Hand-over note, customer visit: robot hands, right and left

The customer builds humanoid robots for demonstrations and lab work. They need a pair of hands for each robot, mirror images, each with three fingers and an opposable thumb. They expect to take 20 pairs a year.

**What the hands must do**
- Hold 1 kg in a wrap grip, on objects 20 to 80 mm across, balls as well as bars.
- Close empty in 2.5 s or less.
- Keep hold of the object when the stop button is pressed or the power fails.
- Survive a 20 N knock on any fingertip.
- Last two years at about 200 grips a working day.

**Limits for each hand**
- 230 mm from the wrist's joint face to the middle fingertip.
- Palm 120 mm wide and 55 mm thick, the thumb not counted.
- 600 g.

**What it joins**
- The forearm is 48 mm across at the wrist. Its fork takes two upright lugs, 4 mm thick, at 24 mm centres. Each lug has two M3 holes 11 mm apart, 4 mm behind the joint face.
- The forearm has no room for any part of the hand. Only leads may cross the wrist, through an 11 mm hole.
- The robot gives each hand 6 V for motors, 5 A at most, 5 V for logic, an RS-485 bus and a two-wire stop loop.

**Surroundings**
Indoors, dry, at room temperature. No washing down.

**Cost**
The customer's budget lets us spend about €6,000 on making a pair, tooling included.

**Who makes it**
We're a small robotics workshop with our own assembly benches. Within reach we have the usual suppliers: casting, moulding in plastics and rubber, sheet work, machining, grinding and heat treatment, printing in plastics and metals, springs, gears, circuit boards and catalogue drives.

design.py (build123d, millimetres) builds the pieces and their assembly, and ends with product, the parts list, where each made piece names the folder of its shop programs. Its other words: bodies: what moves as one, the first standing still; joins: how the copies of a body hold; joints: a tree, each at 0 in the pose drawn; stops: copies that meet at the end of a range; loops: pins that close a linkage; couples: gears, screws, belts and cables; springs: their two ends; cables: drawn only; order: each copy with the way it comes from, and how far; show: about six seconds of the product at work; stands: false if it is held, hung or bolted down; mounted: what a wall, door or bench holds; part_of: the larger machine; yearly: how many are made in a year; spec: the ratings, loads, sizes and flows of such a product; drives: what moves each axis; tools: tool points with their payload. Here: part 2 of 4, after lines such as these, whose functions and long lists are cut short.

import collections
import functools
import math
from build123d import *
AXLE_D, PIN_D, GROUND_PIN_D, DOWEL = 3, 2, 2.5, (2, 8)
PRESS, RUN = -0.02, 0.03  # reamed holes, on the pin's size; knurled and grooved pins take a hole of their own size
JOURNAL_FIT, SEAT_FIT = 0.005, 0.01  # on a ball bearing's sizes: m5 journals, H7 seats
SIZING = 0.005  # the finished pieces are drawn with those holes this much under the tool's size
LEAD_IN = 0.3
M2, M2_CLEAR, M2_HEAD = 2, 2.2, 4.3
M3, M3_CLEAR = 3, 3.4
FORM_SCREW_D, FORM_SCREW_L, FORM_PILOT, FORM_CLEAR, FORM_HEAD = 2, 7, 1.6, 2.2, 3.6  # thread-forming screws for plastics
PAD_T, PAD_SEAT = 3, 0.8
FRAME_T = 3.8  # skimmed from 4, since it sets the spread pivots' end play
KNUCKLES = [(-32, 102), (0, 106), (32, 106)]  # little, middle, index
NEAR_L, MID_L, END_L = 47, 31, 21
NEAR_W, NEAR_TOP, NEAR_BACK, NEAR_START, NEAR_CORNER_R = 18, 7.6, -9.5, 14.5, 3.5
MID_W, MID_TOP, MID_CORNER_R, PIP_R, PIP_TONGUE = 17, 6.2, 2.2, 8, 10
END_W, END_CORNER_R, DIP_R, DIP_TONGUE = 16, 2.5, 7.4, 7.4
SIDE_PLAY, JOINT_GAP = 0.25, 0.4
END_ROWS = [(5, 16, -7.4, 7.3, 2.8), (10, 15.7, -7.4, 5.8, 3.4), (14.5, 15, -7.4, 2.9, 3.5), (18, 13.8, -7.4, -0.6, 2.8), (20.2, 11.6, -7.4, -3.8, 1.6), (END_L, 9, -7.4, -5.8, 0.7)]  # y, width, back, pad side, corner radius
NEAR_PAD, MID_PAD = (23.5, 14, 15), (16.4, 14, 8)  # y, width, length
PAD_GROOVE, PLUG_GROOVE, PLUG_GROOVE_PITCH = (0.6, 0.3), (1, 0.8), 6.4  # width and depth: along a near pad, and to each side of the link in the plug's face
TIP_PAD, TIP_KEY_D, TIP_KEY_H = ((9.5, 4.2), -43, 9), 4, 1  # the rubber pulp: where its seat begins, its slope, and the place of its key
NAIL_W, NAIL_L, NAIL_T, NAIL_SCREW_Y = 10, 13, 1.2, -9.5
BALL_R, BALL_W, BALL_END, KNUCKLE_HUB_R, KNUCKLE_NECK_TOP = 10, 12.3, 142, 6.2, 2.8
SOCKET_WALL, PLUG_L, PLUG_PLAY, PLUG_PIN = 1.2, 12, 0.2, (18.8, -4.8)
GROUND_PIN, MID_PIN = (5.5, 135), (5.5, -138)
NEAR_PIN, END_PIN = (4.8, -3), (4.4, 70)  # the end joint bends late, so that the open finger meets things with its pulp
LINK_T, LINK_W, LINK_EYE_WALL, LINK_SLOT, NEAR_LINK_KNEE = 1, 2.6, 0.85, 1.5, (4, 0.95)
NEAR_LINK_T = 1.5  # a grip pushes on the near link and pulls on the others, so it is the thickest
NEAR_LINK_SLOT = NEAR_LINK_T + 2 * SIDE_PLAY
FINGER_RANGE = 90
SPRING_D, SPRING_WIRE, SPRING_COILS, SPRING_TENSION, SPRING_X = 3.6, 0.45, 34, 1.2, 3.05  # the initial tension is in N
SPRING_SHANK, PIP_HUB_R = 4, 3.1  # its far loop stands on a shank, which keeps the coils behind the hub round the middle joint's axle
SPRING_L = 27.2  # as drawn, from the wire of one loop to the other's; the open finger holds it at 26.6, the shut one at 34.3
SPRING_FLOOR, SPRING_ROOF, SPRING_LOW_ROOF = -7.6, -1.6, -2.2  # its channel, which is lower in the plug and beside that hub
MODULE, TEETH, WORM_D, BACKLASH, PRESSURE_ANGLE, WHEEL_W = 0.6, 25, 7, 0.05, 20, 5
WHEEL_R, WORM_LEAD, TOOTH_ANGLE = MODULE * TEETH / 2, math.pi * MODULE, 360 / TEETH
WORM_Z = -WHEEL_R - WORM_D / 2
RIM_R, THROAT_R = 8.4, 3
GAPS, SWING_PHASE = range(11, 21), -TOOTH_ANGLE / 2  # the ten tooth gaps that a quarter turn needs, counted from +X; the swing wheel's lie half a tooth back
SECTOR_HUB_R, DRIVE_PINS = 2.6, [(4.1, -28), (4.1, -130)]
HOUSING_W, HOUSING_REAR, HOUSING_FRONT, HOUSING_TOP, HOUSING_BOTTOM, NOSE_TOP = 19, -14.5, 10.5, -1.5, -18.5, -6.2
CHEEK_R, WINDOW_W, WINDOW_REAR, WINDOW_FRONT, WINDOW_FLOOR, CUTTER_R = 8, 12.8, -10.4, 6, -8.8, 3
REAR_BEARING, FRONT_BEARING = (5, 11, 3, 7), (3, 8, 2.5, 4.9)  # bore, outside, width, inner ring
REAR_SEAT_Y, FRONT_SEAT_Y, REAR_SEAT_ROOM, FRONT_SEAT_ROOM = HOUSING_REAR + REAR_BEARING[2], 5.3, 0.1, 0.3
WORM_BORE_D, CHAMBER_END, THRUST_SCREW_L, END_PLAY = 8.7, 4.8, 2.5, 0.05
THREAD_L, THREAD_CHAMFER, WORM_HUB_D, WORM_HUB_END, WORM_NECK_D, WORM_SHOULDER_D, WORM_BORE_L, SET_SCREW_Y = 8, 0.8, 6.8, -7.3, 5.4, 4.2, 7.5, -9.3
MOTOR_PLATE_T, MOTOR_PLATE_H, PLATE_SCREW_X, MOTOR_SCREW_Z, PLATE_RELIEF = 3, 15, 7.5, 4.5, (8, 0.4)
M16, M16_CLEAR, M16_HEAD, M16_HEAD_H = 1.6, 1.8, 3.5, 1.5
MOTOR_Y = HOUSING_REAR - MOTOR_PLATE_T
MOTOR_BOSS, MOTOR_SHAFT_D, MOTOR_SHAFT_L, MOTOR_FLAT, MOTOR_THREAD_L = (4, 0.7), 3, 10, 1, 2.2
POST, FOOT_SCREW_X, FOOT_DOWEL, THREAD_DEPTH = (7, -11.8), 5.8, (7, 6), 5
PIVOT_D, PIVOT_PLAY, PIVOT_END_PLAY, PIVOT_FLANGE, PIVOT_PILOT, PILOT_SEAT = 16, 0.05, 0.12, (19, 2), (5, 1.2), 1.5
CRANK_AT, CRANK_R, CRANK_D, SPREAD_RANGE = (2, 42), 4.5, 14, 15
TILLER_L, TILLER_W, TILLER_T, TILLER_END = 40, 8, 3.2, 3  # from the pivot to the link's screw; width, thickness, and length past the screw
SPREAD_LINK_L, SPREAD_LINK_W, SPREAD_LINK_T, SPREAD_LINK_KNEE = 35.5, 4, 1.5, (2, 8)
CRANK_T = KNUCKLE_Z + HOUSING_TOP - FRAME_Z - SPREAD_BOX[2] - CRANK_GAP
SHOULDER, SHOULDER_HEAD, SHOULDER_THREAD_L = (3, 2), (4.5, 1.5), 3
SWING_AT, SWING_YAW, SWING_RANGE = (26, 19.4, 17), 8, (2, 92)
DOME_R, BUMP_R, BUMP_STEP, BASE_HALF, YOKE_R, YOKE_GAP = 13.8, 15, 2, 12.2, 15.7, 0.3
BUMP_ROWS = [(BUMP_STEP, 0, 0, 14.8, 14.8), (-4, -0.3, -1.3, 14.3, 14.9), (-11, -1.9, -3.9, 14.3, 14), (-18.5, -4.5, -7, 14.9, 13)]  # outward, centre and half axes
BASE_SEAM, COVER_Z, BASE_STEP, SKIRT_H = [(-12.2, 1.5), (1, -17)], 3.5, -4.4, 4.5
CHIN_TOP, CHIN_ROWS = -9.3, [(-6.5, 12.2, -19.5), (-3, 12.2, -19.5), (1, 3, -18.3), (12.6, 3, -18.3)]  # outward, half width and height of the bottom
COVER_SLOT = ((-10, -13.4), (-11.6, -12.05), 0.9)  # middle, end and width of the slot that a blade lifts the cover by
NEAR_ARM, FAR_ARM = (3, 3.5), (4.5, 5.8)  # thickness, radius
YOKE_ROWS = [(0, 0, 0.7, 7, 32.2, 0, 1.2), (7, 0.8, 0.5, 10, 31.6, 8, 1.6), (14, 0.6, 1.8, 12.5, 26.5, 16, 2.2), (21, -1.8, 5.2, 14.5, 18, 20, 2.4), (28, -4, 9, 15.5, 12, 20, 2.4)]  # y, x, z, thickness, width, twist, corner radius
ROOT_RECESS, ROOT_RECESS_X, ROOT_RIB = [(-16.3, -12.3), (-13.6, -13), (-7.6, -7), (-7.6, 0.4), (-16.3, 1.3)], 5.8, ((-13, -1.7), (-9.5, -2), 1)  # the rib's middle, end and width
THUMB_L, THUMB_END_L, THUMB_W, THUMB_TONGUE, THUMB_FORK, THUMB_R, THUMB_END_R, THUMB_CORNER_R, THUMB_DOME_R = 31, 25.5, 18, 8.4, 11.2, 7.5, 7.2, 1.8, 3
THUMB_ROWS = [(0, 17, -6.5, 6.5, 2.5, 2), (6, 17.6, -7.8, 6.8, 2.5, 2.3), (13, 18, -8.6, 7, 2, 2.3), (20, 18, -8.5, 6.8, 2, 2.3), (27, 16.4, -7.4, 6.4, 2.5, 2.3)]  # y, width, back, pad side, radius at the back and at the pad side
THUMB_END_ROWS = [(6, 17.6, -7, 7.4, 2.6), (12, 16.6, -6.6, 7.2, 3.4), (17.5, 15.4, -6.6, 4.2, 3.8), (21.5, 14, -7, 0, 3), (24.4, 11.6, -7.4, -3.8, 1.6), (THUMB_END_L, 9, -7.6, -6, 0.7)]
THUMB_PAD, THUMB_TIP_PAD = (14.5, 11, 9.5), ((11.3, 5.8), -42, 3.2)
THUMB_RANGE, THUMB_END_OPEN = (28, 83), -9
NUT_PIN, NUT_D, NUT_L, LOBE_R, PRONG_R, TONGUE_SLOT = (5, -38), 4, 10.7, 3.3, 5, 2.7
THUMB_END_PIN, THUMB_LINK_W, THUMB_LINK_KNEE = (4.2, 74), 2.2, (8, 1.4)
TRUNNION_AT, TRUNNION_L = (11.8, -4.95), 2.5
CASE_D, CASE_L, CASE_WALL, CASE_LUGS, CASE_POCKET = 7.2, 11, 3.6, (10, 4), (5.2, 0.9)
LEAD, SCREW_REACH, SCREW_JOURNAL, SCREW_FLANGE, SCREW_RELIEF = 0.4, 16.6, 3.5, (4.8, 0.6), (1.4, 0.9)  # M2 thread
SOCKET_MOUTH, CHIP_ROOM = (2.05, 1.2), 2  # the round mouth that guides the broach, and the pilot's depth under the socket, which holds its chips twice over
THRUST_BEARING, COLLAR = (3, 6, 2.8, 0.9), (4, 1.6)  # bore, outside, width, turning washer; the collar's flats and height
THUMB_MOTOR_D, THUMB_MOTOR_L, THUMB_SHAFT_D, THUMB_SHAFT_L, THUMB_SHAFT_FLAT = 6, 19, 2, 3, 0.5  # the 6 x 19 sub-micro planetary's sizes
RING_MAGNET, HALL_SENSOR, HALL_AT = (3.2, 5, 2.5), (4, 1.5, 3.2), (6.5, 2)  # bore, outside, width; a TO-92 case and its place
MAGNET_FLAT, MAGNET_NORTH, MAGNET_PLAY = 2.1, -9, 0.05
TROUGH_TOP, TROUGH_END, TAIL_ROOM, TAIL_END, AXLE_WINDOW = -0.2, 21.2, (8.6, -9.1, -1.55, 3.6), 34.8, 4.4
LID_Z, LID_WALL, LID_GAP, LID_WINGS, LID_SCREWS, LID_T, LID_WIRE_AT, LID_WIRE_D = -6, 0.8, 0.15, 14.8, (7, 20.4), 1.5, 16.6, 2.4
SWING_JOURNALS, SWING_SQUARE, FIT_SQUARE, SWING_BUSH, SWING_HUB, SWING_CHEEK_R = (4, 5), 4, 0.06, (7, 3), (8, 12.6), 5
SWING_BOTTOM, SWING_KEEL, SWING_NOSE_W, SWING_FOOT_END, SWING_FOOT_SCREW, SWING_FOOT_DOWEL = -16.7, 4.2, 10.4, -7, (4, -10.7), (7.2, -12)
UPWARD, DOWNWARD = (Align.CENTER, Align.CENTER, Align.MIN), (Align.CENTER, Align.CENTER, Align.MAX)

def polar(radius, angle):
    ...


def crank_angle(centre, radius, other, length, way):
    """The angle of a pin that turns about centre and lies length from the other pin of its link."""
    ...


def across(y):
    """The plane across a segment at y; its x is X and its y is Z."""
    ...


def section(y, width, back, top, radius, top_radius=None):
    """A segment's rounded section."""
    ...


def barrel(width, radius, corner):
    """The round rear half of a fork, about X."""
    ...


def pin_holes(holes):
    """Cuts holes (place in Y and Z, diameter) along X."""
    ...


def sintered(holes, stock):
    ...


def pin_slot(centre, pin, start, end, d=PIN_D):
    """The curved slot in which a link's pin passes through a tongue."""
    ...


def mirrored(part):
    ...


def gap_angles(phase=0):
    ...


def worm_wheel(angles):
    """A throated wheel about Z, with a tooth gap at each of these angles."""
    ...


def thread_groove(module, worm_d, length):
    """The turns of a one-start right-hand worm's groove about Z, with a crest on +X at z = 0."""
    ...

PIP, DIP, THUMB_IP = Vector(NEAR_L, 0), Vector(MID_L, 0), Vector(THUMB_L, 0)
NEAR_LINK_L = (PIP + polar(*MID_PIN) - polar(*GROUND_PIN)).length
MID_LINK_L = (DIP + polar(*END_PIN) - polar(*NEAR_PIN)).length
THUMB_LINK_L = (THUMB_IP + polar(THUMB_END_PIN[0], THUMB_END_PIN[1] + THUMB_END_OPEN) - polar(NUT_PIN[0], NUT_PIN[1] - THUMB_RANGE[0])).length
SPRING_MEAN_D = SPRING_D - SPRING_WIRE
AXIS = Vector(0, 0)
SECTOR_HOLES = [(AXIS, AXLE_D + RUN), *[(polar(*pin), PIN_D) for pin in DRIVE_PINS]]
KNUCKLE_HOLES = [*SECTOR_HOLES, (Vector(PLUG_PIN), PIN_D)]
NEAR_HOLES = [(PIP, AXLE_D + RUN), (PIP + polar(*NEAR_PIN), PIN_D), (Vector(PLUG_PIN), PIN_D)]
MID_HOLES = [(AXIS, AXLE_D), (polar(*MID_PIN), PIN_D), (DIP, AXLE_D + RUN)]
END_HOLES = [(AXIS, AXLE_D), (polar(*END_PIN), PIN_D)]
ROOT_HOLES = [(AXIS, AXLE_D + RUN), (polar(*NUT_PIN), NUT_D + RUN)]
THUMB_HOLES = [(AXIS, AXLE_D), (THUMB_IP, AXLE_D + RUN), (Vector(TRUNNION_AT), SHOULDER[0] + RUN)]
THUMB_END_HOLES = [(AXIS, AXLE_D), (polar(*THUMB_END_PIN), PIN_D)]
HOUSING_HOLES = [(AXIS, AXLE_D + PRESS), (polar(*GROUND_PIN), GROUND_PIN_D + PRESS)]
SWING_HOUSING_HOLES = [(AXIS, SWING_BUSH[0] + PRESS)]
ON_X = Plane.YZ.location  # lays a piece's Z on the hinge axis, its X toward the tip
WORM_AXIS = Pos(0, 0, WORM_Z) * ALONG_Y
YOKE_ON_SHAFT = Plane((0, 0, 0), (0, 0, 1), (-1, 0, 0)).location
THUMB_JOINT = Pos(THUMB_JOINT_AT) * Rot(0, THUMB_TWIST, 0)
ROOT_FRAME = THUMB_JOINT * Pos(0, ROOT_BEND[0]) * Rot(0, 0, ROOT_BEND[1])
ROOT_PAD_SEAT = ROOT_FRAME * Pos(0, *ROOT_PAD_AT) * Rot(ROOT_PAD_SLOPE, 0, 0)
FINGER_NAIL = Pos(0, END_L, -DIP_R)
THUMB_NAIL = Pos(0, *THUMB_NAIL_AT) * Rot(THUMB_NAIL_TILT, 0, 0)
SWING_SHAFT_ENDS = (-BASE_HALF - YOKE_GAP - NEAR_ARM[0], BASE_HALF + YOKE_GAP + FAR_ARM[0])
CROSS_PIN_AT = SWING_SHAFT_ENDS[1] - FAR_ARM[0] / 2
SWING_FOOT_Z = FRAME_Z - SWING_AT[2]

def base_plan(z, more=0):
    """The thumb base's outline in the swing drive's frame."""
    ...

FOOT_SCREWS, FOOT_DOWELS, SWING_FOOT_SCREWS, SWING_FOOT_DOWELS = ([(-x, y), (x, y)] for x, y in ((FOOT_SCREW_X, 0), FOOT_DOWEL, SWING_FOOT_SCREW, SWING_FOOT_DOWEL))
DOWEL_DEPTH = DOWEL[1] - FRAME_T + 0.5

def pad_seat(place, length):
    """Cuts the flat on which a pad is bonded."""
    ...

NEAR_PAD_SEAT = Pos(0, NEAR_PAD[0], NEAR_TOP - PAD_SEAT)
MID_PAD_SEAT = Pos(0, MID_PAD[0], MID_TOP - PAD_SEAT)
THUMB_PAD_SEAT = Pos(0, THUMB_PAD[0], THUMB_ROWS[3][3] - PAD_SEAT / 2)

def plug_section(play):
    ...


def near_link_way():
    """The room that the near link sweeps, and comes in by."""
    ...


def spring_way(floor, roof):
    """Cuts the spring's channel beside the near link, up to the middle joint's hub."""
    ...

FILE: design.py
def make_knuckle(stock=SIZING):
    """The light ball that hoods the worm sector, with the plug that carries the near segment. Open, its neck lies on the housing's nose."""
    plug, way = plug_section(PLUG_PLAY), near_link_way()
    slot = pin_slot(AXIS, GROUND_PIN, GROUND_PIN[1] - FINGER_RANGE, GROUND_PIN[1] + 35, GROUND_PIN_D)
    with BuildPart() as knuckle:
        Sphere(BALL_R, rotation=(0, 90, 0))
        with BuildSketch(Plane.YZ):
            Polygon(AXIS, *[polar(2 * BALL_R, a) for a in (-28, 45, 100, BALL_END)], align=None)
            Circle(KNUCKLE_HUB_R)
        extrude(amount=BALL_W / 2, both=True, mode=Mode.INTERSECT)
        with BuildSketch(Plane.YZ):
            with Locations((0, KNUCKLE_NECK_TOP)):
                Rectangle(NEAR_START, KNUCKLE_NECK_TOP + KNUCKLE_HUB_R, align=(Align.MIN, Align.MAX))
        extrude(amount=BALL_W / 2, both=True)
        extrude(plug, PLUG_L, dir=(0, 1, 0))
        chamfer(knuckle.faces().sort_by(Axis.Y)[-1].edges(), 2 * LEAD_IN)
        Cylinder(RIM_R, WHEEL_W + 2 * SIDE_PLAY, rotation=(0, 90, 0), mode=Mode.SUBTRACT)
        extrude(slot, BALL_W, both=True, mode=Mode.SUBTRACT)
        extrude(way, NEAR_LINK_SLOT / 2, both=True, mode=Mode.SUBTRACT)
        with Locations((0, NEAR_START, KNUCKLE_NECK_TOP)), GridLocations(PLUG_GROOVE_PITCH, 1, 2, 1):
            Box(PLUG_GROOVE[0], 2 * PLUG_GROOVE[1], NEAR_TOP, align=UPWARD, mode=Mode.SUBTRACT)
        spring_way(NEAR_BACK, SPRING_LOW_ROOF)
        pin_holes(sintered(KNUCKLE_HOLES, stock))
    return knuckle.part


def make_near_segment(stock=SIZING):
    end = NEAR_L - PIP_R - JOINT_GAP
    outline, socket, way = section(NEAR_START, NEAR_W, NEAR_BACK, NEAR_TOP, NEAR_CORNER_R), plug_section(0), near_link_way()
    slot = pin_slot(PIP, MID_PIN, MID_PIN[1], MID_PIN[1] + FINGER_RANGE)
    with BuildPart() as near:
        extrude(outline, end - NEAR_START, dir=(0, 1, 0))
        fillet(near.faces().sort_by(Axis.Y)[-1].edges(), MID_CORNER_R)
        with BuildSketch(Plane.YZ):
            with Locations(PIP):
                Circle(PIP_R)
                Rectangle(PIP_R + 2, 1.5 * PIP_R, align=(Align.MAX, Align.CENTER))
        extrude(amount=PIP_TONGUE / 2, both=True)
        extrude(socket, PLUG_L, dir=(0, 1, 0), mode=Mode.SUBTRACT)
        pad_seat(NEAR_PAD_SEAT, NEAR_PAD[2])
        extrude(slot, MID_W, both=True, mode=Mode.SUBTRACT)
        extrude(way, NEAR_LINK_SLOT / 2, both=True, mode=Mode.SUBTRACT)
        spring_way(SPRING_FLOOR, SPRING_ROOF)
        with BuildSketch(Plane.YZ):  # the spring's far loop swings round the axle's hub
            with Locations((end, SPRING_LOW_ROOF)):
                Rectangle(NEAR_L, PIP_R, align=(Align.MIN, Align.MAX))
            with Locations(PIP):
                Circle(PIP_HUB_R, mode=Mode.SUBTRACT)
        extrude(amount=PIP_TONGUE, mode=Mode.SUBTRACT)
        pin_holes(sintered(NEAR_HOLES, stock))
    return near.part


def make_middle_segment(stock=SIZING):
    end, ears = MID_L - DIP_R - JOINT_GAP, barrel(MID_W, PIP_R, MID_CORNER_R)
    faces = [section(0, MID_W, -PIP_R, PIP_R, MID_CORNER_R), section(PIP_R + 1, MID_W, -PIP_R, MID_TOP, MID_CORNER_R), section(end, END_W, -DIP_R, MID_TOP, MID_CORNER_R)]
    slot = pin_slot(DIP, END_PIN, END_PIN[1], END_PIN[1] + FINGER_RANGE - 3)
    with BuildPart() as middle:
        loft(faces, ruled=True)
        add(ears)
        Box(PIP_TONGUE + 2 * SIDE_PLAY, 2 * (PIP_R + JOINT_GAP), 3 * PIP_R, mode=Mode.SUBTRACT)
        with BuildSketch(Plane.YZ):
            with Locations(DIP):
                Circle(DIP_R)
                Rectangle(DIP_R + 2, 1.5 * DIP_R, align=(Align.MAX, Align.CENTER))
        extrude(amount=DIP_TONGUE / 2, both=True)
        pad_seat(MID_PAD_SEAT, MID_PAD[2])
        extrude(slot, MID_W, both=True, mode=Mode.SUBTRACT)
        with BuildSketch(Plane.YZ):  # the middle link's way
            Polygon((8, -4.6), (MID_L - 7, -1), (MID_L, -1), (MID_L, 5.8), (MID_L - 8, 4.9), (8, 2.6), align=None)
            with Locations(DIP):
                Circle(END_PIN[0] + PIN_D / 2 + LINK_EYE_WALL + 0.3)
        extrude(amount=LINK_SLOT / 2, both=True, mode=Mode.SUBTRACT)
        pin_holes(sintered(MID_HOLES, stock))
    return middle.part


def tip_seat(pad):
    """The sloping seat of a rubber pulp; its origin is the key's."""
    start, slope, key = pad
    return Pos(0, *start) * Rot(slope, 0, 0) * Pos(0, key)


def tip_form(width, radius, corner, rows):
    faces = [section(0, width, -radius, radius, corner), *[section(*row) for row in rows]]
    with BuildPart() as form:
        loft(faces)
    return form.part


def tip_segment(form, ears, radius, fork, pad, nail, holes):
    """A last segment: a fork, and a seat for the pulp that falls away to the nail."""
    with BuildPart() as tip:
        add([form, ears])
        Box(fork, 2 * (radius + JOINT_GAP), 3 * radius, mode=Mode.SUBTRACT)
        with Locations(tip_seat(pad) * Pos(0, -pad[2] - 0.1)):
            Box(2 * END_W, END_L, END_W, align=(Align.CENTER, Align.MIN, Align.MIN), mode=Mode.SUBTRACT)
        with Locations(tip_seat(pad)):
            Hole(TIP_KEY_D / 2 + 0.1, TIP_KEY_H + 0.2)
        with Locations(nail * Pos(0, 1, 0.01)):
            Box(2 * END_W, NAIL_L + 1.1, 2 * NAIL_T, align=(Align.CENTER, Align.MAX, Align.MAX), mode=Mode.SUBTRACT)
        with Locations(nail * Pos(0, NAIL_SCREW_Y, 0) * Rot(180, 0, 0)):
            Hole(FORM_PILOT / 2, depth=FORM_SCREW_L - NAIL_T + 0.8)
        pin_holes(holes)
    return tip.part


def tip_pad(form, pad):
    with BuildPart() as pulp:
        add(tip_seat(pad).inverse() * form)
        with Locations((0, -pad[2])):
            Box(2 * END_W, END_L, END_W, align=(Align.CENTER, Align.MIN, Align.MIN), mode=Mode.INTERSECT)
        Cylinder(TIP_KEY_D / 2, TIP_KEY_H, align=DOWNWARD)
    return pulp.part


def make_end_segment(stock=SIZING):
    form, ears = tip_form(END_W, DIP_R, END_CORNER_R, END_ROWS), barrel(END_W, DIP_R, END_CORNER_R)
    return tip_segment(form, ears, DIP_R, DIP_TONGUE + 2 * SIDE_PLAY, TIP_PAD, FINGER_NAIL, sintered(END_HOLES, stock))


def make_fingertip_pad():
    return tip_pad(tip_form(END_W, DIP_R, END_CORNER_R, END_ROWS), TIP_PAD)


def make_finger_spring():
    """A pin passes through the loop at each end; the far loop stands on a shank."""
    coils_end = SPRING_L - SPRING_MEAN_D - SPRING_SHANK
    with BuildPart() as spring:
        with BuildSketch(Plane.XZ):
            with Locations((0, SPRING_MEAN_D / 2), (0, SPRING_L - SPRING_MEAN_D / 2)):
                Circle(SPRING_D / 2)
                Circle(SPRING_D / 2 - SPRING_WIRE, mode=Mode.SUBTRACT)
            with Locations((0, SPRING_MEAN_D + SPRING_WIRE / 2), (0, coils_end - SPRING_WIRE / 2)):  # the wire crosses to the middle
                Rectangle(SPRING_MEAN_D, SPRING_WIRE)
            with Locations((0, coils_end)):
                Rectangle(SPRING_WIRE, SPRING_SHANK, align=(Align.CENTER, Align.MIN))
        extrude(amount=SPRING_WIRE / 2, both=True)
        with BuildSketch(Plane.XY.offset(SPRING_MEAN_D)):
            Circle(SPRING_D / 2)
            Circle(SPRING_D / 2 - SPRING_WIRE, mode=Mode.SUBTRACT)
        extrude(amount=coils_end - SPRING_MEAN_D)
    return spring.part


def make_nail():
    with BuildPart() as nail:
        with BuildSketch() as outline:
            Rectangle(NAIL_W, NAIL_L, align=(Align.CENTER, Align.MAX))
            fillet(outline.vertices(), 2)
        extrude(amount=-NAIL_T)
        with Locations(Location((0, NAIL_SCREW_Y, -NAIL_T), (180, 0, 0))):
            CounterSinkHole(FORM_CLEAR / 2, FORM_HEAD / 2, counter_sink_angle=90)
    return nail.part


def link_outline(length, width, pins, knee=None):
    path = [Vector(p) for p in ((0, 0), knee, (length, 0)) if p]
    with BuildSketch() as outline:
        for a, b in zip(path, path[1:]):
            SlotCenterPoint((a + b) / 2, b, width)
        for at, d in zip((path[0], path[-1]), pins):
            with Locations(at):
                Circle(d / 2 + LINK_EYE_WALL)
    return outline.sketch


LINKS = {  # thickness; length, width, pins, knee
    "near": (NEAR_LINK_T, NEAR_LINK_L, LINK_W, (GROUND_PIN_D, PIN_D), NEAR_LINK_KNEE),
    "middle": (LINK_T, MID_LINK_L, LINK_W, (PIN_D, PIN_D), None),
    "thumb": (LINK_T, THUMB_LINK_L, THUMB_LINK_W, (PIN_D, PIN_D), THUMB_LINK_KNEE),
    "spread": (SPREAD_LINK_T, SPREAD_LINK_L, SPREAD_LINK_W, (SHOULDER[0], SHOULDER[0]), SPREAD_LINK_KNEE),
}


def link(kind):
    thickness, length, _, pins, _ = LINKS[kind]
    outline = link_outline(*LINKS[kind][1:])
    with BuildPart() as bar:
        extrude(outline, thickness / 2, both=True)
        for x, d in zip((0, length), pins):
            with Locations((x, 0)):
                Hole((d + RUN) / 2)
    return bar.part


def make_near_link():
    return link("near")


def make_middle_link():
    return link("middle")


def make_thumb_link():
    return link("thumb")


def make_spread_link():
    return link("spread")


# ---- Worm drives ----
def sector_outline():
    """Toothed where the worm runs; past the last tooth its edge falls away, clear of the thread's end."""
    with BuildSketch() as outline:
        with BuildLine():
            rim = CenterArc(AXIS, RIM_R, GAPS.start * TOOTH_ANGLE, len(GAPS) * TOOTH_ANGLE)
            Polyline(rim @ 1, (WHEEL_R, 0), AXIS, rim @ 0)
        make_face()
        Circle(SECTOR_HUB_R)
    return outline.sketch


def make_knuckle_sector():
    wheel, outline = worm_wheel(gap_angles()), sector_outline()
    with BuildPart() as sector:
        add(wheel)
        extrude(outline, WHEEL_W, both=True, mode=Mode.INTERSECT)
        for at, d in SECTOR_HOLES:
            with Locations(at):
                Hole(d / 2)
    return sector.part


def turned(profile):
    """Revolves (diameter, z) points about Z."""
    with BuildPart() as body:
        with BuildSketch(Plane.XZ):
            Polygon(*[(d / 2, z) for d, z in profile], align=None)
        revolve(axis=Axis.Z)
    return body.part


WORM_ENDS = (HOUSING_REAR + 0.1, HOUSING_FRONT - THRUST_SCREW_L - END_PLAY)
REAR_JOURNAL, FRONT_JOURNAL = REAR_BEARING[0] + JOURNAL_FIT, FRONT_BEARING[0] + JOURNAL_FIT
WORM_PROFILE = [  # diameter, z: from the motor's end to the tip
    (REAR_JOURNAL - 2 * LEAD_IN, WORM_ENDS[0]), (REAR_JOURNAL, WORM_ENDS[0] + LEAD_IN), (REAR_JOURNAL, REAR_SEAT_Y), (WORM_HUB_D, REAR_SEAT_Y),
    (WORM_HUB_D, WORM_HUB_END), (WORM_NECK_D, WORM_HUB_END), (WORM_NECK_D, -THREAD_L / 2), (WORM_D + 2 * MODULE, -THREAD_L / 2), (WORM_D + 2 * MODULE, THREAD_L / 2),
    (WORM_SHOULDER_D, THREAD_L / 2), (WORM_SHOULDER_D, FRONT_SEAT_Y), (FRONT_JOURNAL, FRONT_SEAT_Y), (FRONT_JOURNAL, WORM_ENDS[1] - LEAD_IN), (FRONT_JOURNAL - 2 * LEAD_IN, WORM_ENDS[1]),
]


def make_worm():
    blank, groove = turned([(0, WORM_ENDS[0]), *WORM_PROFILE, (0, WORM_ENDS[1])]), thread_groove(MODULE, WORM_D, THREAD_L)
    with BuildPart() as thread:
        Cylinder(WORM_D / 2 + MODULE, THREAD_L)
        chamfer(thread.edges().filter_by(GeomType.CIRCLE), THREAD_CHAMFER)
        for turn in groove:
            add(turn, mode=Mode.SUBTRACT)
    with BuildPart() as worm:
        add(blank)
        Cylinder(WORM_D, THREAD_L, mode=Mode.SUBTRACT)
        add(thread.part)
        with Locations((0, 0, WORM_ENDS[0])):
            Cylinder((MOTOR_SHAFT_D + RUN) / 2, WORM_BORE_L, align=UPWARD, mode=Mode.SUBTRACT)
        with Locations((0, 0, WORM_ENDS[0] + WORM_BORE_L)):  # the drill's point
            Cone((MOTOR_SHAFT_D + RUN) / 2, 0, 0.4 * MOTOR_SHAFT_D, align=UPWARD, mode=Mode.SUBTRACT)
        with Locations(Plane.YZ * Pos(0, SET_SCREW_Y)):
            Cylinder(M2 / 2, WORM_HUB_D, align=UPWARD, mode=Mode.SUBTRACT)
    return worm.part


DRILL_CONE, REAR_SEAT_D, FRONT_SEAT_D = math.tan(math.radians(20)) / 2, REAR_BEARING[1] + SEAT_FIT, FRONT_BEARING[1] + SEAT_FIT
REAR_SEAT_END, FRONT_SEAT_END = REAR_SEAT_Y + REAR_SEAT_ROOM, FRONT_SEAT_Y + FRONT_BEARING[2] + FRONT_SEAT_ROOM
WORM_BORE = [  # diameter, y: the rear bearing's seat, the worm's chamber, the front bearing's seat, the thrust screw's thread
    (REAR_SEAT_D + 2 * LEAD_IN, HOUSING_REAR), (REAR_SEAT_D, HOUSING_REAR + LEAD_IN), (REAR_SEAT_D, REAR_SEAT_END), (WORM_BORE_D, REAR_SEAT_END),
    (WORM_BORE_D, CHAMBER_END), (FRONT_SEAT_D, CHAMBER_END + (WORM_BORE_D - FRONT_SEAT_D) * DRILL_CONE), (FRONT_SEAT_D, FRONT_SEAT_END), (M3, FRONT_SEAT_END), (M3, HOUSING_FRONT),
]
PLATE_SCREWS = [(way * PLATE_SCREW_X, WORM_Z) for way in (-1, 1)]
POSTS = [(way * POST[0], POST[1]) for way in (-1, 1)]  # the base cover's screw takes one in the right hand, the other in the left


def housing_side(swing):
    """The side outline of a worm housing."""
    bottom = SWING_BOTTOM if swing else HOUSING_BOTTOM
    foot = [(HOUSING_REAR, SWING_FOOT_Z), (SWING_FOOT_END, SWING_FOOT_Z), (SWING_FOOT_END, bottom)] if swing else [(HOUSING_REAR, bottom)]
    radius = SWING_CHEEK_R if swing else CHEEK_R
    with BuildSketch(Plane.YZ) as outline:
        Polygon(*foot, (HOUSING_FRONT, bottom), (HOUSING_FRONT, NOSE_TOP), (radius, NOSE_TOP), (radius, 0), (0, 0), (0, HOUSING_TOP), (HOUSING_REAR, HOUSING_TOP), align=None)
        with Locations((0, HOUSING_TOP)):
            Rectangle(2 * radius, -HOUSING_TOP, align=(Align.CENTER, Align.MIN))
        Circle(radius)
    return outline.sketch


def housing(swing, foot_screws, dowels, foot_z):
    """A block with two cheeks for the wheel, and the worm's bearing seats in line."""
    side, bore = housing_side(swing), turned([(0, HOUSING_REAR), *WORM_BORE, (0, HOUSING_FRONT)])
    with BuildPart() as block:
        extrude(side, HOUSING_W / 2, both=True)
        for floor, front in ((NOSE_TOP, 2 * HOUSING_FRONT), (WINDOW_FLOOR, WINDOW_FRONT)):
            with BuildSketch(Plane.XY.offset(floor)):
                with Locations((0, (WINDOW_REAR + front) / 2)):
                    RectangleRounded(WINDOW_W, front - WINDOW_REAR, CUTTER_R)
            extrude(amount=3 * CHEEK_R, mode=Mode.SUBTRACT)
        add(WORM_AXIS * bore, mode=Mode.SUBTRACT)
        with Locations(*[across(HOUSING_REAR) * Pos(at) for at in PLATE_SCREWS], *[Location((*at, foot_z), (180, 0, 0)) for at in foot_screws]):
            Cylinder(M2 / 2, THREAD_DEPTH, align=DOWNWARD, mode=Mode.SUBTRACT)
        with Locations(*[Location((*at, foot_z), (180, 0, 0)) for at in dowels]):
            CounterSinkHole((DOWEL[0] + RUN) / 2, DOWEL[0] / 2 + LEAD_IN, DOWEL_DEPTH, 90)
        pin_holes(SWING_HOUSING_HOLES if swing else HOUSING_HOLES)
    return block.part


def make_finger_housing():
    """The middle finger's stands on two dowels, the outer fingers' on their pivots' pilots."""
    block = housing(False, FOOT_SCREWS, FOOT_DOWELS, HOUSING_BOTTOM)
    with BuildPart() as finger:
        add(block)
        with Locations(Location((0, 0, HOUSING_BOTTOM), (180, 0, 0))):
            CounterBoreHole(PIVOT_PILOT[0] / 2 - 0.1, PIVOT_PILOT[0] / 2, PILOT_SEAT, depth=PILOT_SEAT + 0.5)
    return finger.part


def swing_nose(more=0):
    """The swing housing from above: narrow at the nose, where the yoke passes."""
    half, nose, front = HOUSING_W / 2 + more, SWING_NOSE_W / 2 + more, HOUSING_FRONT + more
    with BuildSketch() as outline:
        Polygon((-half, 2 * HOUSING_REAR), (half, 2 * HOUSING_REAR), (half, SWING_CHEEK_R + more), (nose, front), (-nose, front), (-half, SWING_CHEEK_R + more), align=None)
    return outline.sketch


def make_swing_housing():
    block, plan = housing(True, SWING_FOOT_SCREWS, SWING_FOOT_DOWELS, SWING_FOOT_Z), swing_nose()
    with BuildPart() as swing:
        add(block)
        extrude(plan, -2 * SWING_FOOT_Z, both=True, mode=Mode.INTERSECT)
        with Locations(*[(*at, HOUSING_TOP) for at in POSTS]):
            Hole(M2 / 2, THREAD_DEPTH)
        with BuildSketch(across(SWING_FOOT_END)):  # the underside slopes in to a keel
            for way in (-1, 1):
                Polygon(*[(way * x, z) for x, z in ((SWING_KEEL / 2, SWING_BOTTOM), (SWING_KEEL / 2, SWING_FOOT_Z), (HOUSING_W, SWING_FOOT_Z), (HOUSING_W / 2, CHIN_TOP))[::way]], align=None)
        extrude(amount=-HOUSING_W, mode=Mode.SUBTRACT)
    return swing.part


def motor_plate_outline(top=MOTOR_PLATE_H / 2):
    """X points to the pad."""
    with BuildSketch() as outline:
        with Locations((top, 0)):
            RectangleRounded(top + MOTOR_PLATE_H / 2, HOUSING_W, 2, align=(Align.MAX, Align.CENTER))
    return outline.sketch


def motor_plate(outline):
    """Holds the gearmotor, and takes the rear bearing's thrust. The motor lies at z = 0."""
    with BuildPart() as plate:
        extrude(outline, MOTOR_PLATE_T)
        with Locations((0, 0, MOTOR_PLATE_T)):
            CounterBoreHole(MOTOR_BOSS[0] / 2 + 0.05, PLATE_RELIEF[0] / 2, PLATE_RELIEF[1])
            with Locations((-MOTOR_SCREW_Z, 0), (MOTOR_SCREW_Z, 0)):
                CounterBoreHole(M16_CLEAR / 2, M16_HEAD / 2, M16_HEAD_H)
            with Locations((0, -PLATE_SCREW_X), (0, PLATE_SCREW_X)):
                Hole(M2_CLEAR / 2)
    return plate.part


def make_motor_plate():
    return motor_plate(motor_plate_outline())


TILLER_TOP, TILLER_SCREW_Z = HOUSING_TOP - WORM_Z, -TILLER_L - MOTOR_Y


def tiller_section():
    with BuildSketch() as arm:
        with Locations((TILLER_TOP, 0)):
            Rectangle(TILLER_T, TILLER_W, align=(Align.MAX, Align.CENTER))
    return arm.sketch


def make_tiller_plate():
    """An outer finger's motor plate, with an arm that reaches back over the motor to the spread link."""
    plate, arm = motor_plate(motor_plate_outline(TILLER_TOP)), tiller_section()
    with BuildPart() as tiller:
        add(plate)
        extrude(arm, TILLER_SCREW_Z - TILLER_END)
        with Locations(Plane.YZ.offset(TILLER_TOP) * Pos(0, TILLER_SCREW_Z)):
            Hole(M2 / 2, TILLER_T)
    return tiller.part

def make_swing_wheel():
    """Its hubs fill the gap between the housing's cheeks, and keep its throat over the worm."""
    wheel = worm_wheel(gap_angles(SWING_PHASE))
    with BuildPart() as hubbed:
        Cylinder(SWING_HUB[0] / 2, SWING_HUB[1])
        chamfer(hubbed.edges().filter_by(GeomType.CIRCLE), LEAD_IN)
        add(wheel)
        Box(SWING_SQUARE + FIT_SQUARE, SWING_SQUARE + FIT_SQUARE, 2 * SWING_HUB[1], mode=Mode.SUBTRACT)
    return hubbed.part


def swing_shaft_profile():
    """Diameter and z, from the wrist's end to the far end."""
    (near, far), (start, end), square = SWING_JOURNALS, SWING_SHAFT_ENDS, -SWING_HUB[1] / 2
    return [(near - 2 * LEAD_IN, start), (near, start + LEAD_IN), (near, square), (far, square + (far - near) / 2), (far, end - LEAD_IN), (far - 2 * LEAD_IN, end)]


def make_swing_shaft():
    blank = turned([(0, SWING_SHAFT_ENDS[0]), *swing_shaft_profile(), (0, SWING_SHAFT_ENDS[1])])
    with BuildPart() as shaft:
        add(blank)
        with BuildSketch(Plane.XY.offset(SWING_HUB[1] / 2)):
            Rectangle(2 * SWING_SQUARE, 2 * SWING_SQUARE)
            Rectangle(SWING_SQUARE, SWING_SQUARE, mode=Mode.SUBTRACT)
        extrude(amount=-SWING_HUB[1], mode=Mode.SUBTRACT)
        pin_holes([(Vector(0, CROSS_PIN_AT), PIN_D)])
    return shaft.part


def swing_bush(journal):
    with BuildPart() as bush:
        Cylinder(SWING_BUSH[0] / 2, SWING_BUSH[1], align=UPWARD)
        chamfer(bush.edges().filter_by(GeomType.CIRCLE), LEAD_IN)
        Hole((journal + RUN) / 2)
    return bush.part


def make_near_swing_bush():
    return swing_bush(SWING_JOURNALS[0])


def make_far_swing_bush():
    return swing_bush(SWING_JOURNALS[1])


# ---- Finger spread ----
PIVOT_L = FRAME_T + PIVOT_END_PLAY
PIVOT_PROFILE = [  # diameter, z; the housing sits at z = 0
    (PIVOT_FLANGE[0], -PIVOT_L - PIVOT_FLANGE[1]), (PIVOT_FLANGE[0], -PIVOT_L), (PIVOT_D - PIVOT_PLAY, -PIVOT_L), (PIVOT_D - PIVOT_PLAY, -LEAD_IN), (PIVOT_D - PIVOT_PLAY - 2 * LEAD_IN, 0),
    (PIVOT_PILOT[0] - RUN, 0), (PIVOT_PILOT[0] - RUN, PIVOT_PILOT[1] - LEAD_IN), (PIVOT_PILOT[0] - RUN - 2 * LEAD_IN, PIVOT_PILOT[1]),
]


def make_spread_pivot():
    blank = turned([(0, PIVOT_PROFILE[0][1]), *PIVOT_PROFILE, (0, PIVOT_PILOT[1])])
    with BuildPart() as pivot:
        add(blank)
        with Locations(*FOOT_SCREWS):
            Hole(M2_CLEAR / 2)
    return pivot.part


def spread_posts(spread):
    """The link screws on the little and the index finger's tillers."""
    return [Vector(x, y) + Vector(0, -TILLER_L).rotate(Axis.Z, -math.copysign(angle, x)) for (x, y), angle in zip(KNUCKLES[::2], spread)]


CRANK_PINS = [crank_angle(Vector(CRANK_AT), CRANK_R, post, SPREAD_LINK_L, 1) for post in spread_posts((0, 0))]
CRANK_FORK = (CRANK_PINS[0] - CRANK_PINS[1]) / 2


def make_spread_crank():
    """The link screws stand to both sides of +X; the set screw bears on the shaft's flat from -X."""
    with BuildPart() as crank:
        Cylinder(CRANK_D / 2, CRANK_T, align=UPWARD)
        chamfer(crank.edges().filter_by(GeomType.CIRCLE), LEAD_IN)
        Hole((MOTOR_SHAFT_D + RUN) / 2)
        with Locations(polar(CRANK_R, -CRANK_FORK), polar(CRANK_R, CRANK_FORK)):
            Hole(M2 / 2)
        with Locations(Plane.YZ * Pos(0, CRANK_T / 2)):
            Cylinder(M2 / 2, CRANK_D, align=DOWNWARD, mode=Mode.SUBTRACT)
    return crank.part


# ---- Thumb ----
COVER_SCREW = (-POST[0], POST[1])  # a sunk screw holds the cover
COVER_SCREW_SEAT = HOUSING_TOP + 7


@functools.cache
def thumb_hood():
    """Thumb base and cover as one, in the right swing drive's frame: a dome for the yoke, and a wedge toward the palm."""
    floor = CHIN_TOP + 0.15
    plan, room = base_plan(floor), swing_nose(0.3)
    with BuildPart() as bump:
        for y, x, z, a, b in BUMP_ROWS:
            with BuildSketch(Plane((x, y, z), (0, 0, -1), (0, 1, 0))):
                Ellipse(b, a)
        loft()
        extrude(plan, 3 * BUMP_R, dir=(0, 0, 1), mode=Mode.INTERSECT)
    with BuildPart() as hood:
        Sphere(DOME_R, rotation=(0, 90, 0))
        with Locations((0, 0, floor)):
            Box(2 * BASE_HALF, 2 * BUMP_R, 2 * BUMP_R, align=(Align.CENTER, Align.MIN, Align.MIN), mode=Mode.INTERSECT)
        add(bump.part)
        extrude(plan, BASE_STEP - floor, dir=(0, 0, 1))
        with BuildPart():  # a skirt down to the palm's wall
            extrude(plan, SKIRT_H, dir=(0, 0, -1))
            with Locations((0, CHIN_ROWS[0][0] - 0.2, floor)):
                Box(2 * BUMP_R, SKIRT_H + 1, 3 * SKIRT_H, align=(Align.MAX, Align.MAX, Align.CENTER), mode=Mode.INTERSECT)
        with BuildPart(mode=Mode.SUBTRACT):
            with BuildSketch(Plane.YZ):
                Polygon((2 * HOUSING_REAR, 2 * floor), (BUMP_R, 2 * floor), (BUMP_R, NOSE_TOP + 0.4), (SWING_CHEEK_R + 1.5, NOSE_TOP + 0.4), (SWING_CHEEK_R + 0.3, -4), (SWING_CHEEK_R + 0.3, 0),
                        (-SWING_CHEEK_R - 0.3, 0), (-SWING_CHEEK_R - 1.5, HOUSING_TOP), (2 * HOUSING_REAR, HOUSING_TOP), align=None)
                Circle(SWING_CHEEK_R + 0.3)
            extrude(amount=HOUSING_W, both=True)
            extrude(room, -3 * floor, both=True, mode=Mode.INTERSECT)
            with BuildSketch(Plane.YZ):
                Circle(wheel_r := RIM_R + 0.4)
                Rectangle(2 * wheel_r, -2 * floor, align=(Align.CENTER, Align.MAX))
            extrude(amount=WINDOW_W / 2, both=True)
        pin_holes([(AXIS, SWING_JOURNALS[1] + 0.4)])
        with Locations((*COVER_SCREW, BUMP_R)):
            CounterBoreHole(M2_CLEAR / 2 + 0.1, M2_HEAD / 2, BUMP_R - COVER_SCREW_SEAT)
    return hood.part


def cover_room(play):
    """What the cover takes of the hood: its top, beyond the seam."""
    (s0, r0), (s1, r1) = BASE_SEAM
    with BuildPart() as room:
        with BuildSketch(Plane.XY.offset(COVER_Z)):
            Polygon((-s0, r0), (-s1, r1), (-s1, -2 * BUMP_R), (-2 * BUMP_R, -2 * BUMP_R), (-2 * BUMP_R, BUMP_STEP + 0.2), (-s0, BUMP_STEP + 0.2), align=None)
            offset(amount=play, kind=Kind.INTERSECTION)
        extrude(amount=BUMP_R, dir=(0, 0, 1))
    return room.part


def make_right_thumb_base():
    hood, room = thumb_hood(), cover_room(0.1)
    with BuildPart() as base:
        add(hood)
        add(room, mode=Mode.SUBTRACT)
    return base.part


def make_left_thumb_base():
    return mirrored(make_right_thumb_base())


def make_right_base_cover():
    hood, room = thumb_hood(), cover_room(-0.15)
    with BuildPart() as cover:
        add(hood)
        add(room, mode=Mode.INTERSECT)
        with BuildSketch(Plane.XY.offset(COVER_Z + 1.2)):
            SlotCenterPoint(*COVER_SLOT)
        extrude(amount=BUMP_R, mode=Mode.SUBTRACT)
    return cover.part


def make_left_base_cover():
    return mirrored(make_right_base_cover())


def magnet_outline(play=0):
    """The ring magnet's rim, in the yoke's joint: round, but for the flat on its south pole."""
    with BuildSketch() as outline:
        Circle(RING_MAGNET[1] / 2 + play)
        with Locations(polar(-MAGNET_FLAT - play, MAGNET_NORTH)):
            Rectangle(RING_MAGNET[1], RING_MAGNET[1], MAGNET_NORTH, align=(Align.MAX, Align.CENTER), mode=Mode.SUBTRACT)
    return outline.sketch


@functools.cache
def make_right_thumb_root(stock=SIZING):
    """The yoke that swings about Z, round the base's dome, and carries the first bending joint. Open, it lies on the base's step."""
    inner, joint_side, magnet = BASE_HALF + YOKE_GAP, Plane(THUMB_JOINT * ON_X), magnet_outline(MAGNET_PLAY)
    step = (Rot(SWING_RANGE[0], 0, 0) * YOKE_ON_SHAFT).inverse() * base_plan(BASE_STEP, YOKE_GAP)
    with BuildPart() as root:
        for y, x, z, thickness, width, twist, radius in YOKE_ROWS:
            with BuildSketch(across(y)):
                with Locations((x, z)):
                    RectangleRounded(thickness, width, radius, rotation=-twist)
        loft()
        for z, (thickness, radius) in zip((SWING_SHAFT_ENDS[0], inner), (NEAR_ARM, FAR_ARM)):
            with Locations((0, 0, z)):
                Cylinder(radius, thickness, align=UPWARD)
        with BuildPart(mode=Mode.SUBTRACT):
            Sphere(YOKE_R, rotation=(0, 0, -90))
            Box(3 * YOKE_R, 3 * YOKE_R, 2 * inner, mode=Mode.INTERSECT)
        extrude(step, YOKE_R, dir=(-1, 0, 0), mode=Mode.SUBTRACT)
        with BuildSketch(joint_side):
            Circle(THUMB_R + JOINT_GAP)
        extrude(amount=THUMB_W, both=True, mode=Mode.SUBTRACT)
        with BuildSketch(joint_side):  # the tongue, with the lobe for the nut
            Circle(PRONG_R)
            SlotCenterPoint(polar(NUT_PIN[0] / 2, NUT_PIN[1]), polar(*NUT_PIN), 2 * LOBE_R)
            Polygon((0, -PRONG_R + 0.2), (0, PRONG_R - 0.2), (-4, 4.8), (-9.5, 3), (-9.5, -6.5), (-6, -5.5), align=None)
        extrude(amount=THUMB_TONGUE / 2, both=True)
        with BuildSketch(joint_side):  # the magnet's seat, and room for the lead screw
            add(magnet)
            Rectangle(2 * THUMB_R, 2 * THUMB_R, NUT_PIN[1], align=(Align.MIN, Align.CENTER))
        extrude(amount=TONGUE_SLOT / 2, both=True, mode=Mode.SUBTRACT)
        with BuildSketch(Plane(ROOT_FRAME * ON_X).offset(ROOT_RECESS_X)) as recess:
            Polygon(*ROOT_RECESS, align=None)
            fillet(recess.vertices(), 0.8)
            SlotCenterPoint(*ROOT_RIB, mode=Mode.SUBTRACT)
        extrude(amount=PAD_T, mode=Mode.SUBTRACT)
        pad_seat(ROOT_PAD_SEAT, THUMB_PAD[2])
        for at, d in sintered(ROOT_HOLES, stock):
            with Locations(joint_side * Pos(at)):
                Cylinder(d / 2, THUMB_FORK, mode=Mode.SUBTRACT)
        for journal, align in zip(SWING_JOURNALS, (DOWNWARD, UPWARD)):
            Cylinder((journal + RUN - stock) / 2, 2 * YOKE_R, align=align, mode=Mode.SUBTRACT)
        pin_holes(sintered([(Vector(0, CROSS_PIN_AT), PIN_D)], stock))
    return root.part


def make_left_thumb_root(stock=SIZING):
    return mirrored(make_right_thumb_root(stock))


LID_SCREW_SEATS = [Pos(way * LID_SCREWS[0], LID_SCREWS[1], LID_Z - LID_T) * Rot(180, 0, 0) for way in (-1, 1)]
FORK_END, TROUGH_W, SPINE_W = PRONG_R + 0.6, CASE_LUGS[0] + 0.4, THUMB_FORK - 2 * SIDE_PLAY


def thumb_spine(outline, end, bottom, radius):
    """A section run along the thumb's back, and rounded off at its far end."""
    with BuildPart() as spine:
        extrude(outline, end, dir=(0, 1, 0))
        with BuildSketch(Plane.YZ):
            with Locations((end, bottom)):
                RectangleRounded(2 * end, -2 * bottom, radius, align=(Align.MAX, Align.MIN))
        extrude(amount=THUMB_W, both=True, mode=Mode.INTERSECT)
    return spine.part


@functools.cache
def thumb_body():
    """Near segment and motor lid as one: the lead screw's case and its motor lie along the back, and end under the end joint's axle."""
    faces, end = [section(*row) for row in THUMB_ROWS], THUMB_L - THUMB_END_R - JOINT_GAP
    width, bottom, top, radius = TAIL_ROOM
    spine = thumb_spine(section(0, SPINE_W, bottom - LID_WALL, top - 0.2, radius + LID_WALL, 0.3), TAIL_END + LID_WALL, bottom - LID_WALL, 1.2 + LID_WALL)
    tail = thumb_spine(section(0, *TAIL_ROOM), TAIL_END, bottom, 1.2)
    slot = pin_slot(THUMB_IP, THUMB_END_PIN, THUMB_END_PIN[1] + THUMB_END_OPEN, THUMB_END_PIN[1] + THUMB_END_OPEN + 66)
    with BuildPart() as ears:
        Cylinder(THUMB_R, THUMB_W, rotation=(0, 90, 0))
        fillet(ears.edges().filter_by(GeomType.CIRCLE), THUMB_DOME_R)
    with BuildPart() as near:
        loft(faces)
        add(ears.part)
        with BuildSketch(Plane.YZ):  # the end segment's ears and the links pass here
            with Locations(THUMB_IP):
                Circle(THUMB_END_R + JOINT_GAP)
            Polygon((end, 0), (THUMB_L, 0), (THUMB_L, 12), (end, 12), align=None)
        extrude(amount=THUMB_W, both=True, mode=Mode.SUBTRACT)
        with BuildSketch(Plane.YZ):
            with Locations(THUMB_IP):
                Circle(THUMB_END_R - 0.3)
            Polygon((end - 1, -7.4), (THUMB_L - 2, -6.6), (THUMB_L, 5.3), (end - 1, 5.3), align=None)
        extrude(amount=THUMB_TONGUE / 2, both=True)
        add(spine)
        with Locations((0, FORK_END)):  # the fork
            Box(THUMB_FORK, 2 * THUMB_R, 3 * THUMB_R, align=(Align.CENTER, Align.MAX, Align.CENTER), mode=Mode.SUBTRACT)
        with BuildSketch(Plane.YZ.offset(THUMB_TONGUE / 2), Plane.YZ.offset(-THUMB_FORK / 2)):  # the links' ways
            Polygon((0, -7.3), (end + 1, 0), (end + 1, 5.3), (0, -0.7), align=None)
        extrude(amount=(THUMB_FORK - THUMB_TONGUE) / 2, mode=Mode.SUBTRACT)
        add(tail, mode=Mode.SUBTRACT)
        with Locations((0, 0, LID_Z)):  # the trough in which the case rocks and the wires run
            Box(TROUGH_W, TROUGH_END, TROUGH_TOP - LID_Z, align=(Align.CENTER, Align.MIN, Align.MIN), mode=Mode.SUBTRACT)
        with Locations((0, *TRUNNION_AT)):
            Box(TROUGH_W, CASE_WALL + 0.8, CASE_LUGS[1] + 0.8, mode=Mode.SUBTRACT)
        with Locations((0, 0, TROUGH_TOP)):
            Box(AXLE_WINDOW, TAIL_END, PRONG_R, align=(Align.CENTER, Align.MIN, Align.MAX), mode=Mode.SUBTRACT)
        with Locations((0, HALL_AT[0] + HALL_SENSOR[1] / 2, HALL_AT[1] + HALL_SENSOR[2] / 2)):
            Box(HALL_SENSOR[0] + 0.3, PRONG_R, PRONG_R, align=(Align.CENTER, Align.MAX, Align.MAX), mode=Mode.SUBTRACT)
        extrude(slot, THUMB_W, both=True, mode=Mode.SUBTRACT)
        pin_holes([(Vector(LID_WIRE_AT, LID_Z), LID_WIRE_D)])
    return near.part


def lid_room(play):
    """What the lid takes of the thumb's body: the spine, and two wings for its screws."""
    with BuildPart() as room:
        for width, start in ((TROUGH_W, 0), (2 * THUMB_W, LID_WINGS)):
            with Locations((0, start - play, LID_Z)):
                Box(width + 2 * play, 2 * THUMB_L, THUMB_W, align=(Align.CENTER, Align.MIN, Align.MAX))
    return room.part


def make_thumb_near_segment(stock=SIZING):
    body, room = thumb_body(), lid_room(0)
    with BuildPart() as near:
        add(body)
        add(room, mode=Mode.SUBTRACT)
        with Locations(*LID_SCREW_SEATS):
            Hole(FORM_PILOT / 2, FORM_SCREW_L + 0.6)
        with Locations(*[Plane((way * (CASE_LUGS[0] / 2 + TRUNNION_L - 0.1), *TRUNNION_AT), z_dir=(way, 0, 0)) for way in (-1, 1)]):
            Cylinder(SHOULDER_HEAD[0] / 2 + 0.2, THUMB_W, align=UPWARD, mode=Mode.SUBTRACT)
        pad_seat(THUMB_PAD_SEAT, THUMB_PAD[2])
        pin_holes(sintered(THUMB_HOLES, stock))
    return near.part


def make_motor_lid():
    body, room = thumb_body(), lid_room(-LID_GAP)
    with BuildPart() as lid:
        add(body)
        add(room, mode=Mode.INTERSECT)
        with Locations(*LID_SCREW_SEATS):
            Cylinder(FORM_HEAD / 2, LID_T, align=UPWARD, mode=Mode.SUBTRACT)
            CounterSinkHole(FORM_CLEAR / 2, FORM_HEAD / 2, counter_sink_angle=90)
    return lid.part


def make_thumb_end_segment(stock=SIZING):
    form, ears = tip_form(THUMB_W, THUMB_END_R, THUMB_CORNER_R, THUMB_END_ROWS), barrel(THUMB_W, THUMB_END_R, THUMB_CORNER_R)
    return tip_segment(form, ears, THUMB_END_R, THUMB_FORK, THUMB_TIP_PAD, THUMB_NAIL, sintered(THUMB_END_HOLES, stock))


def make_thumb_tip_pad():
    return tip_pad(tip_form(THUMB_W, THUMB_END_R, THUMB_CORNER_R, THUMB_END_ROWS), THUMB_TIP_PAD)


# Along the lead screw z runs from the trunnions toward the motor
CASE_FACE, CASE_FLOOR = -CASE_WALL / 2, CASE_WALL / 2
CASE_END, MOTOR_FACE, COLLAR_SEAT = CASE_FACE + CASE_L, CASE_FLOOR + CASE_POCKET[1], CASE_FACE - THRUST_BEARING[2]
SCREW_END, SCREW_SHOULDER = CASE_FLOOR + END_PLAY + SCREW_FLANGE[1], COLLAR_SEAT + THRUST_BEARING[3]
THREAD_END = SCREW_SHOULDER - SCREW_RELIEF[1]
MOTOR_SEAT_D, SOCKET_FLOOR, JOURNAL_START = THUMB_MOTOR_D + 0.1, MOTOR_FACE - THUMB_SHAFT_L - 0.3, CASE_FACE + 0.3
SOCKET_PILOT_D, SOCKET_PILOT_X = THUMB_SHAFT_D / 2 + THUMB_SHAFT_FLAT, (THUMB_SHAFT_FLAT - THUMB_SHAFT_D / 2) / 2
SCREW_PROFILE = [  # diameter, z: from the tip to the flange
    (M2 - 2 * LEAD_IN, -SCREW_REACH), (M2, LEAD_IN - SCREW_REACH), (M2, THREAD_END), (SCREW_RELIEF[0], THREAD_END), (SCREW_RELIEF[0], SCREW_SHOULDER), (THRUST_BEARING[0], SCREW_SHOULDER),
    (THRUST_BEARING[0], JOURNAL_START), (SCREW_JOURNAL, JOURNAL_START), (SCREW_JOURNAL, CASE_FLOOR + END_PLAY), (SCREW_FLANGE[0], CASE_FLOOR + END_PLAY), (SCREW_FLANGE[0], SCREW_END),
]


def case_outline():
    """The lead screw's case at its lugs."""
    with BuildSketch() as outline:
        Circle(CASE_D / 2)
        Rectangle(CASE_LUGS[1], CASE_LUGS[0])
        fillet([corner for corner in outline.vertices() if abs(corner.Y) < CASE_D / 2 and abs(corner.X) < CASE_D / 2 - 0.1], 1.6)
    return outline.sketch


def make_screw_case():
    """Guides the lead screw, takes its thrust both ways, and holds the gearmotor in line with it."""
    outline = case_outline()
    with BuildPart() as case:
        extrude(outline, CASE_WALL / 2, both=True)
        with Locations((0, 0, CASE_FACE)):
            Cylinder(CASE_D / 2, CASE_L, align=UPWARD)
        for d, z in ((SCREW_JOURNAL + RUN, CASE_FACE), (CASE_POCKET[0], CASE_FLOOR), (MOTOR_SEAT_D, MOTOR_FACE)):
            with Locations((0, 0, z)):
                Cylinder(d / 2, CASE_L, align=UPWARD, mode=Mode.SUBTRACT)
        with Locations(Plane.XZ):
            Hole(M2 / 2)
    return case.part


def shaft_socket():
    """The section of the hole that takes the thumb motor's flatted shaft."""
    with BuildSketch() as socket:
        Circle(THUMB_SHAFT_D / 2 + RUN)
        with Locations((THUMB_SHAFT_FLAT + RUN, 0)):
            Rectangle(THUMB_SHAFT_D, 2 * THUMB_SHAFT_D, align=(Align.MIN, Align.CENTER), mode=Mode.SUBTRACT)
    return socket.sketch


def make_lead_screw():
    """A grip pushes its collar on the thrust bearing; opening pulls its flange on the case. The motor's shaft floats in it and bears no thrust."""
    blank, socket = turned([(0, -SCREW_REACH), *SCREW_PROFILE, (0, SCREW_END)]), Pos(0, 0, SOCKET_FLOOR) * shaft_socket()
    with BuildPart() as spindle:
        add(blank)
        extrude(socket, 2 * THUMB_SHAFT_L, mode=Mode.SUBTRACT)
        with Locations((SOCKET_PILOT_X, 0, SOCKET_FLOOR)):
            Hole(SOCKET_PILOT_D / 2, CHIP_ROOM)
        with Locations((0, 0, SCREW_END)):
            Hole(SOCKET_MOUTH[0] / 2, SOCKET_MOUTH[1])
    return spindle.part


def make_screw_collar():
    """A nut whose spigot carries the thrust bearing's turning washer, and is locked on the lead screw's shoulder."""
    with BuildPart() as collar:
        with BuildSketch():
            RegularPolygon(COLLAR[0] / 2, 6, major_radius=False)
        extrude(amount=-COLLAR[1])
        Cylinder((THRUST_BEARING[0] - RUN) / 2, THRUST_BEARING[3], align=UPWARD)
        Hole(M2 / 2)
    return collar.part


NUT_PROFILE = [(PIN_D - 0.2, NUT_L / 2), (PIN_D, NUT_L / 2 - 0.1), (PIN_D, THUMB_TONGUE / 2), (NUT_D - 2 * LEAD_IN, THUMB_TONGUE / 2), (NUT_D, THUMB_TONGUE / 2 - LEAD_IN)]


def make_lead_nut():
    """A barrel nut whose ends are the links' pins."""
    blank = turned([(0, NUT_L / 2), *NUT_PROFILE, *[(d, -z) for d, z in NUT_PROFILE[::-1]], (0, -NUT_L / 2)])
    with BuildPart() as nut:
        add(blank)
        pin_holes([(AXIS, M2)])
    return nut.part


# ---- Bought parts ----
CAP_HEAD, BUTTON_HEAD, PAN_HEAD = (3.8, 2), (5.7, 1.65), (3.2, 1.3)
SHORT_SET_SCREW, LONG_SET_SCREW, SHAFT_STUB = 2.5, 5, 4


def screw(d, length, head, socket):
    with BuildPart() as bolt:
        Cylinder(d / 2, length, align=DOWNWARD)
        chamfer(bolt.edges().sort_by(Axis.Z)[0], 0.12 * d)
        if head:
            Cylinder(head[0] / 2, head[1], align=UPWARD)
            fillet(bolt.edges().sort_by(Axis.Z)[-1], 0.15 if head == CAP_HEAD else 0.6 * head[1])
        with BuildSketch(bolt.faces().sort_by(Axis.Z)[-1]):
            RegularPolygon(socket / 2, 6, major_radius=False)
        extrude(amount=-0.7 * socket, mode=Mode.SUBTRACT)
    return bolt.part


def make_cap_screw(length):
    return screw(M2, length, CAP_HEAD, 1.5)


def make_set_screw(length):
    return screw(M2, length, None, 0.9)


def make_thrust_screw():
    return screw(M3, THRUST_SCREW_L, None, 1.5)


def make_frame_screw():
    return screw(M3, 10, BUTTON_HEAD, 2)


def make_motor_screw():
    return screw(M16, 3, PAN_HEAD, 1)


def make_forming_screw():
    """Countersunk; the head's top is at z = 0."""
    with BuildPart() as bolt:
        Cylinder(FORM_SCREW_D / 2, FORM_SCREW_L, align=DOWNWARD)
        Cone(FORM_SCREW_D / 2, FORM_HEAD / 2, (FORM_HEAD - FORM_SCREW_D) / 2, align=DOWNWARD)
        with BuildSketch():
            RegularPolygon(0.8, 6)
        extrude(amount=-0.9, mode=Mode.SUBTRACT)
    return bolt.part


def make_shoulder_screw(shoulder):
    """The shoulder stands on z = 0."""
    with BuildPart() as bolt:
        Cylinder(M2 / 2, SHOULDER_THREAD_L, align=DOWNWARD)
        for (d, length), z in (((SHOULDER[0], shoulder), 0), (SHOULDER_HEAD, shoulder)):
            with Locations((0, 0, z)):
                Cylinder(d / 2, length, align=UPWARD)
        with BuildSketch(bolt.faces().sort_by(Axis.Z)[-1]):
            RegularPolygon(0.75, 6, major_radius=False)
        extrude(amount=-1, mode=Mode.SUBTRACT)
    return bolt.part


def make_pin(d, length):
    with BuildPart() as pin:
        Cylinder(d / 2, length, align=UPWARD)
        chamfer(pin.edges().filter_by(GeomType.CIRCLE), d / 10)
    return pin.part


def make_ring(bore, outside, width):
    with BuildPart() as ring:
        Cylinder(outside / 2, width, align=UPWARD)
        Hole(bore / 2)
    return ring.part


def make_ring_magnet():
    outline = magnet_outline()
    with BuildPart() as magnet:
        extrude(outline, RING_MAGNET[2])
        Hole(RING_MAGNET[0] / 2)
    return magnet.part


def make_inner_ring(bearing):
    return make_ring(bearing[0], bearing[3], bearing[2])


def make_outer_ring(bearing):
    return make_ring(bearing[3] + 0.1, bearing[1], bearing[2])
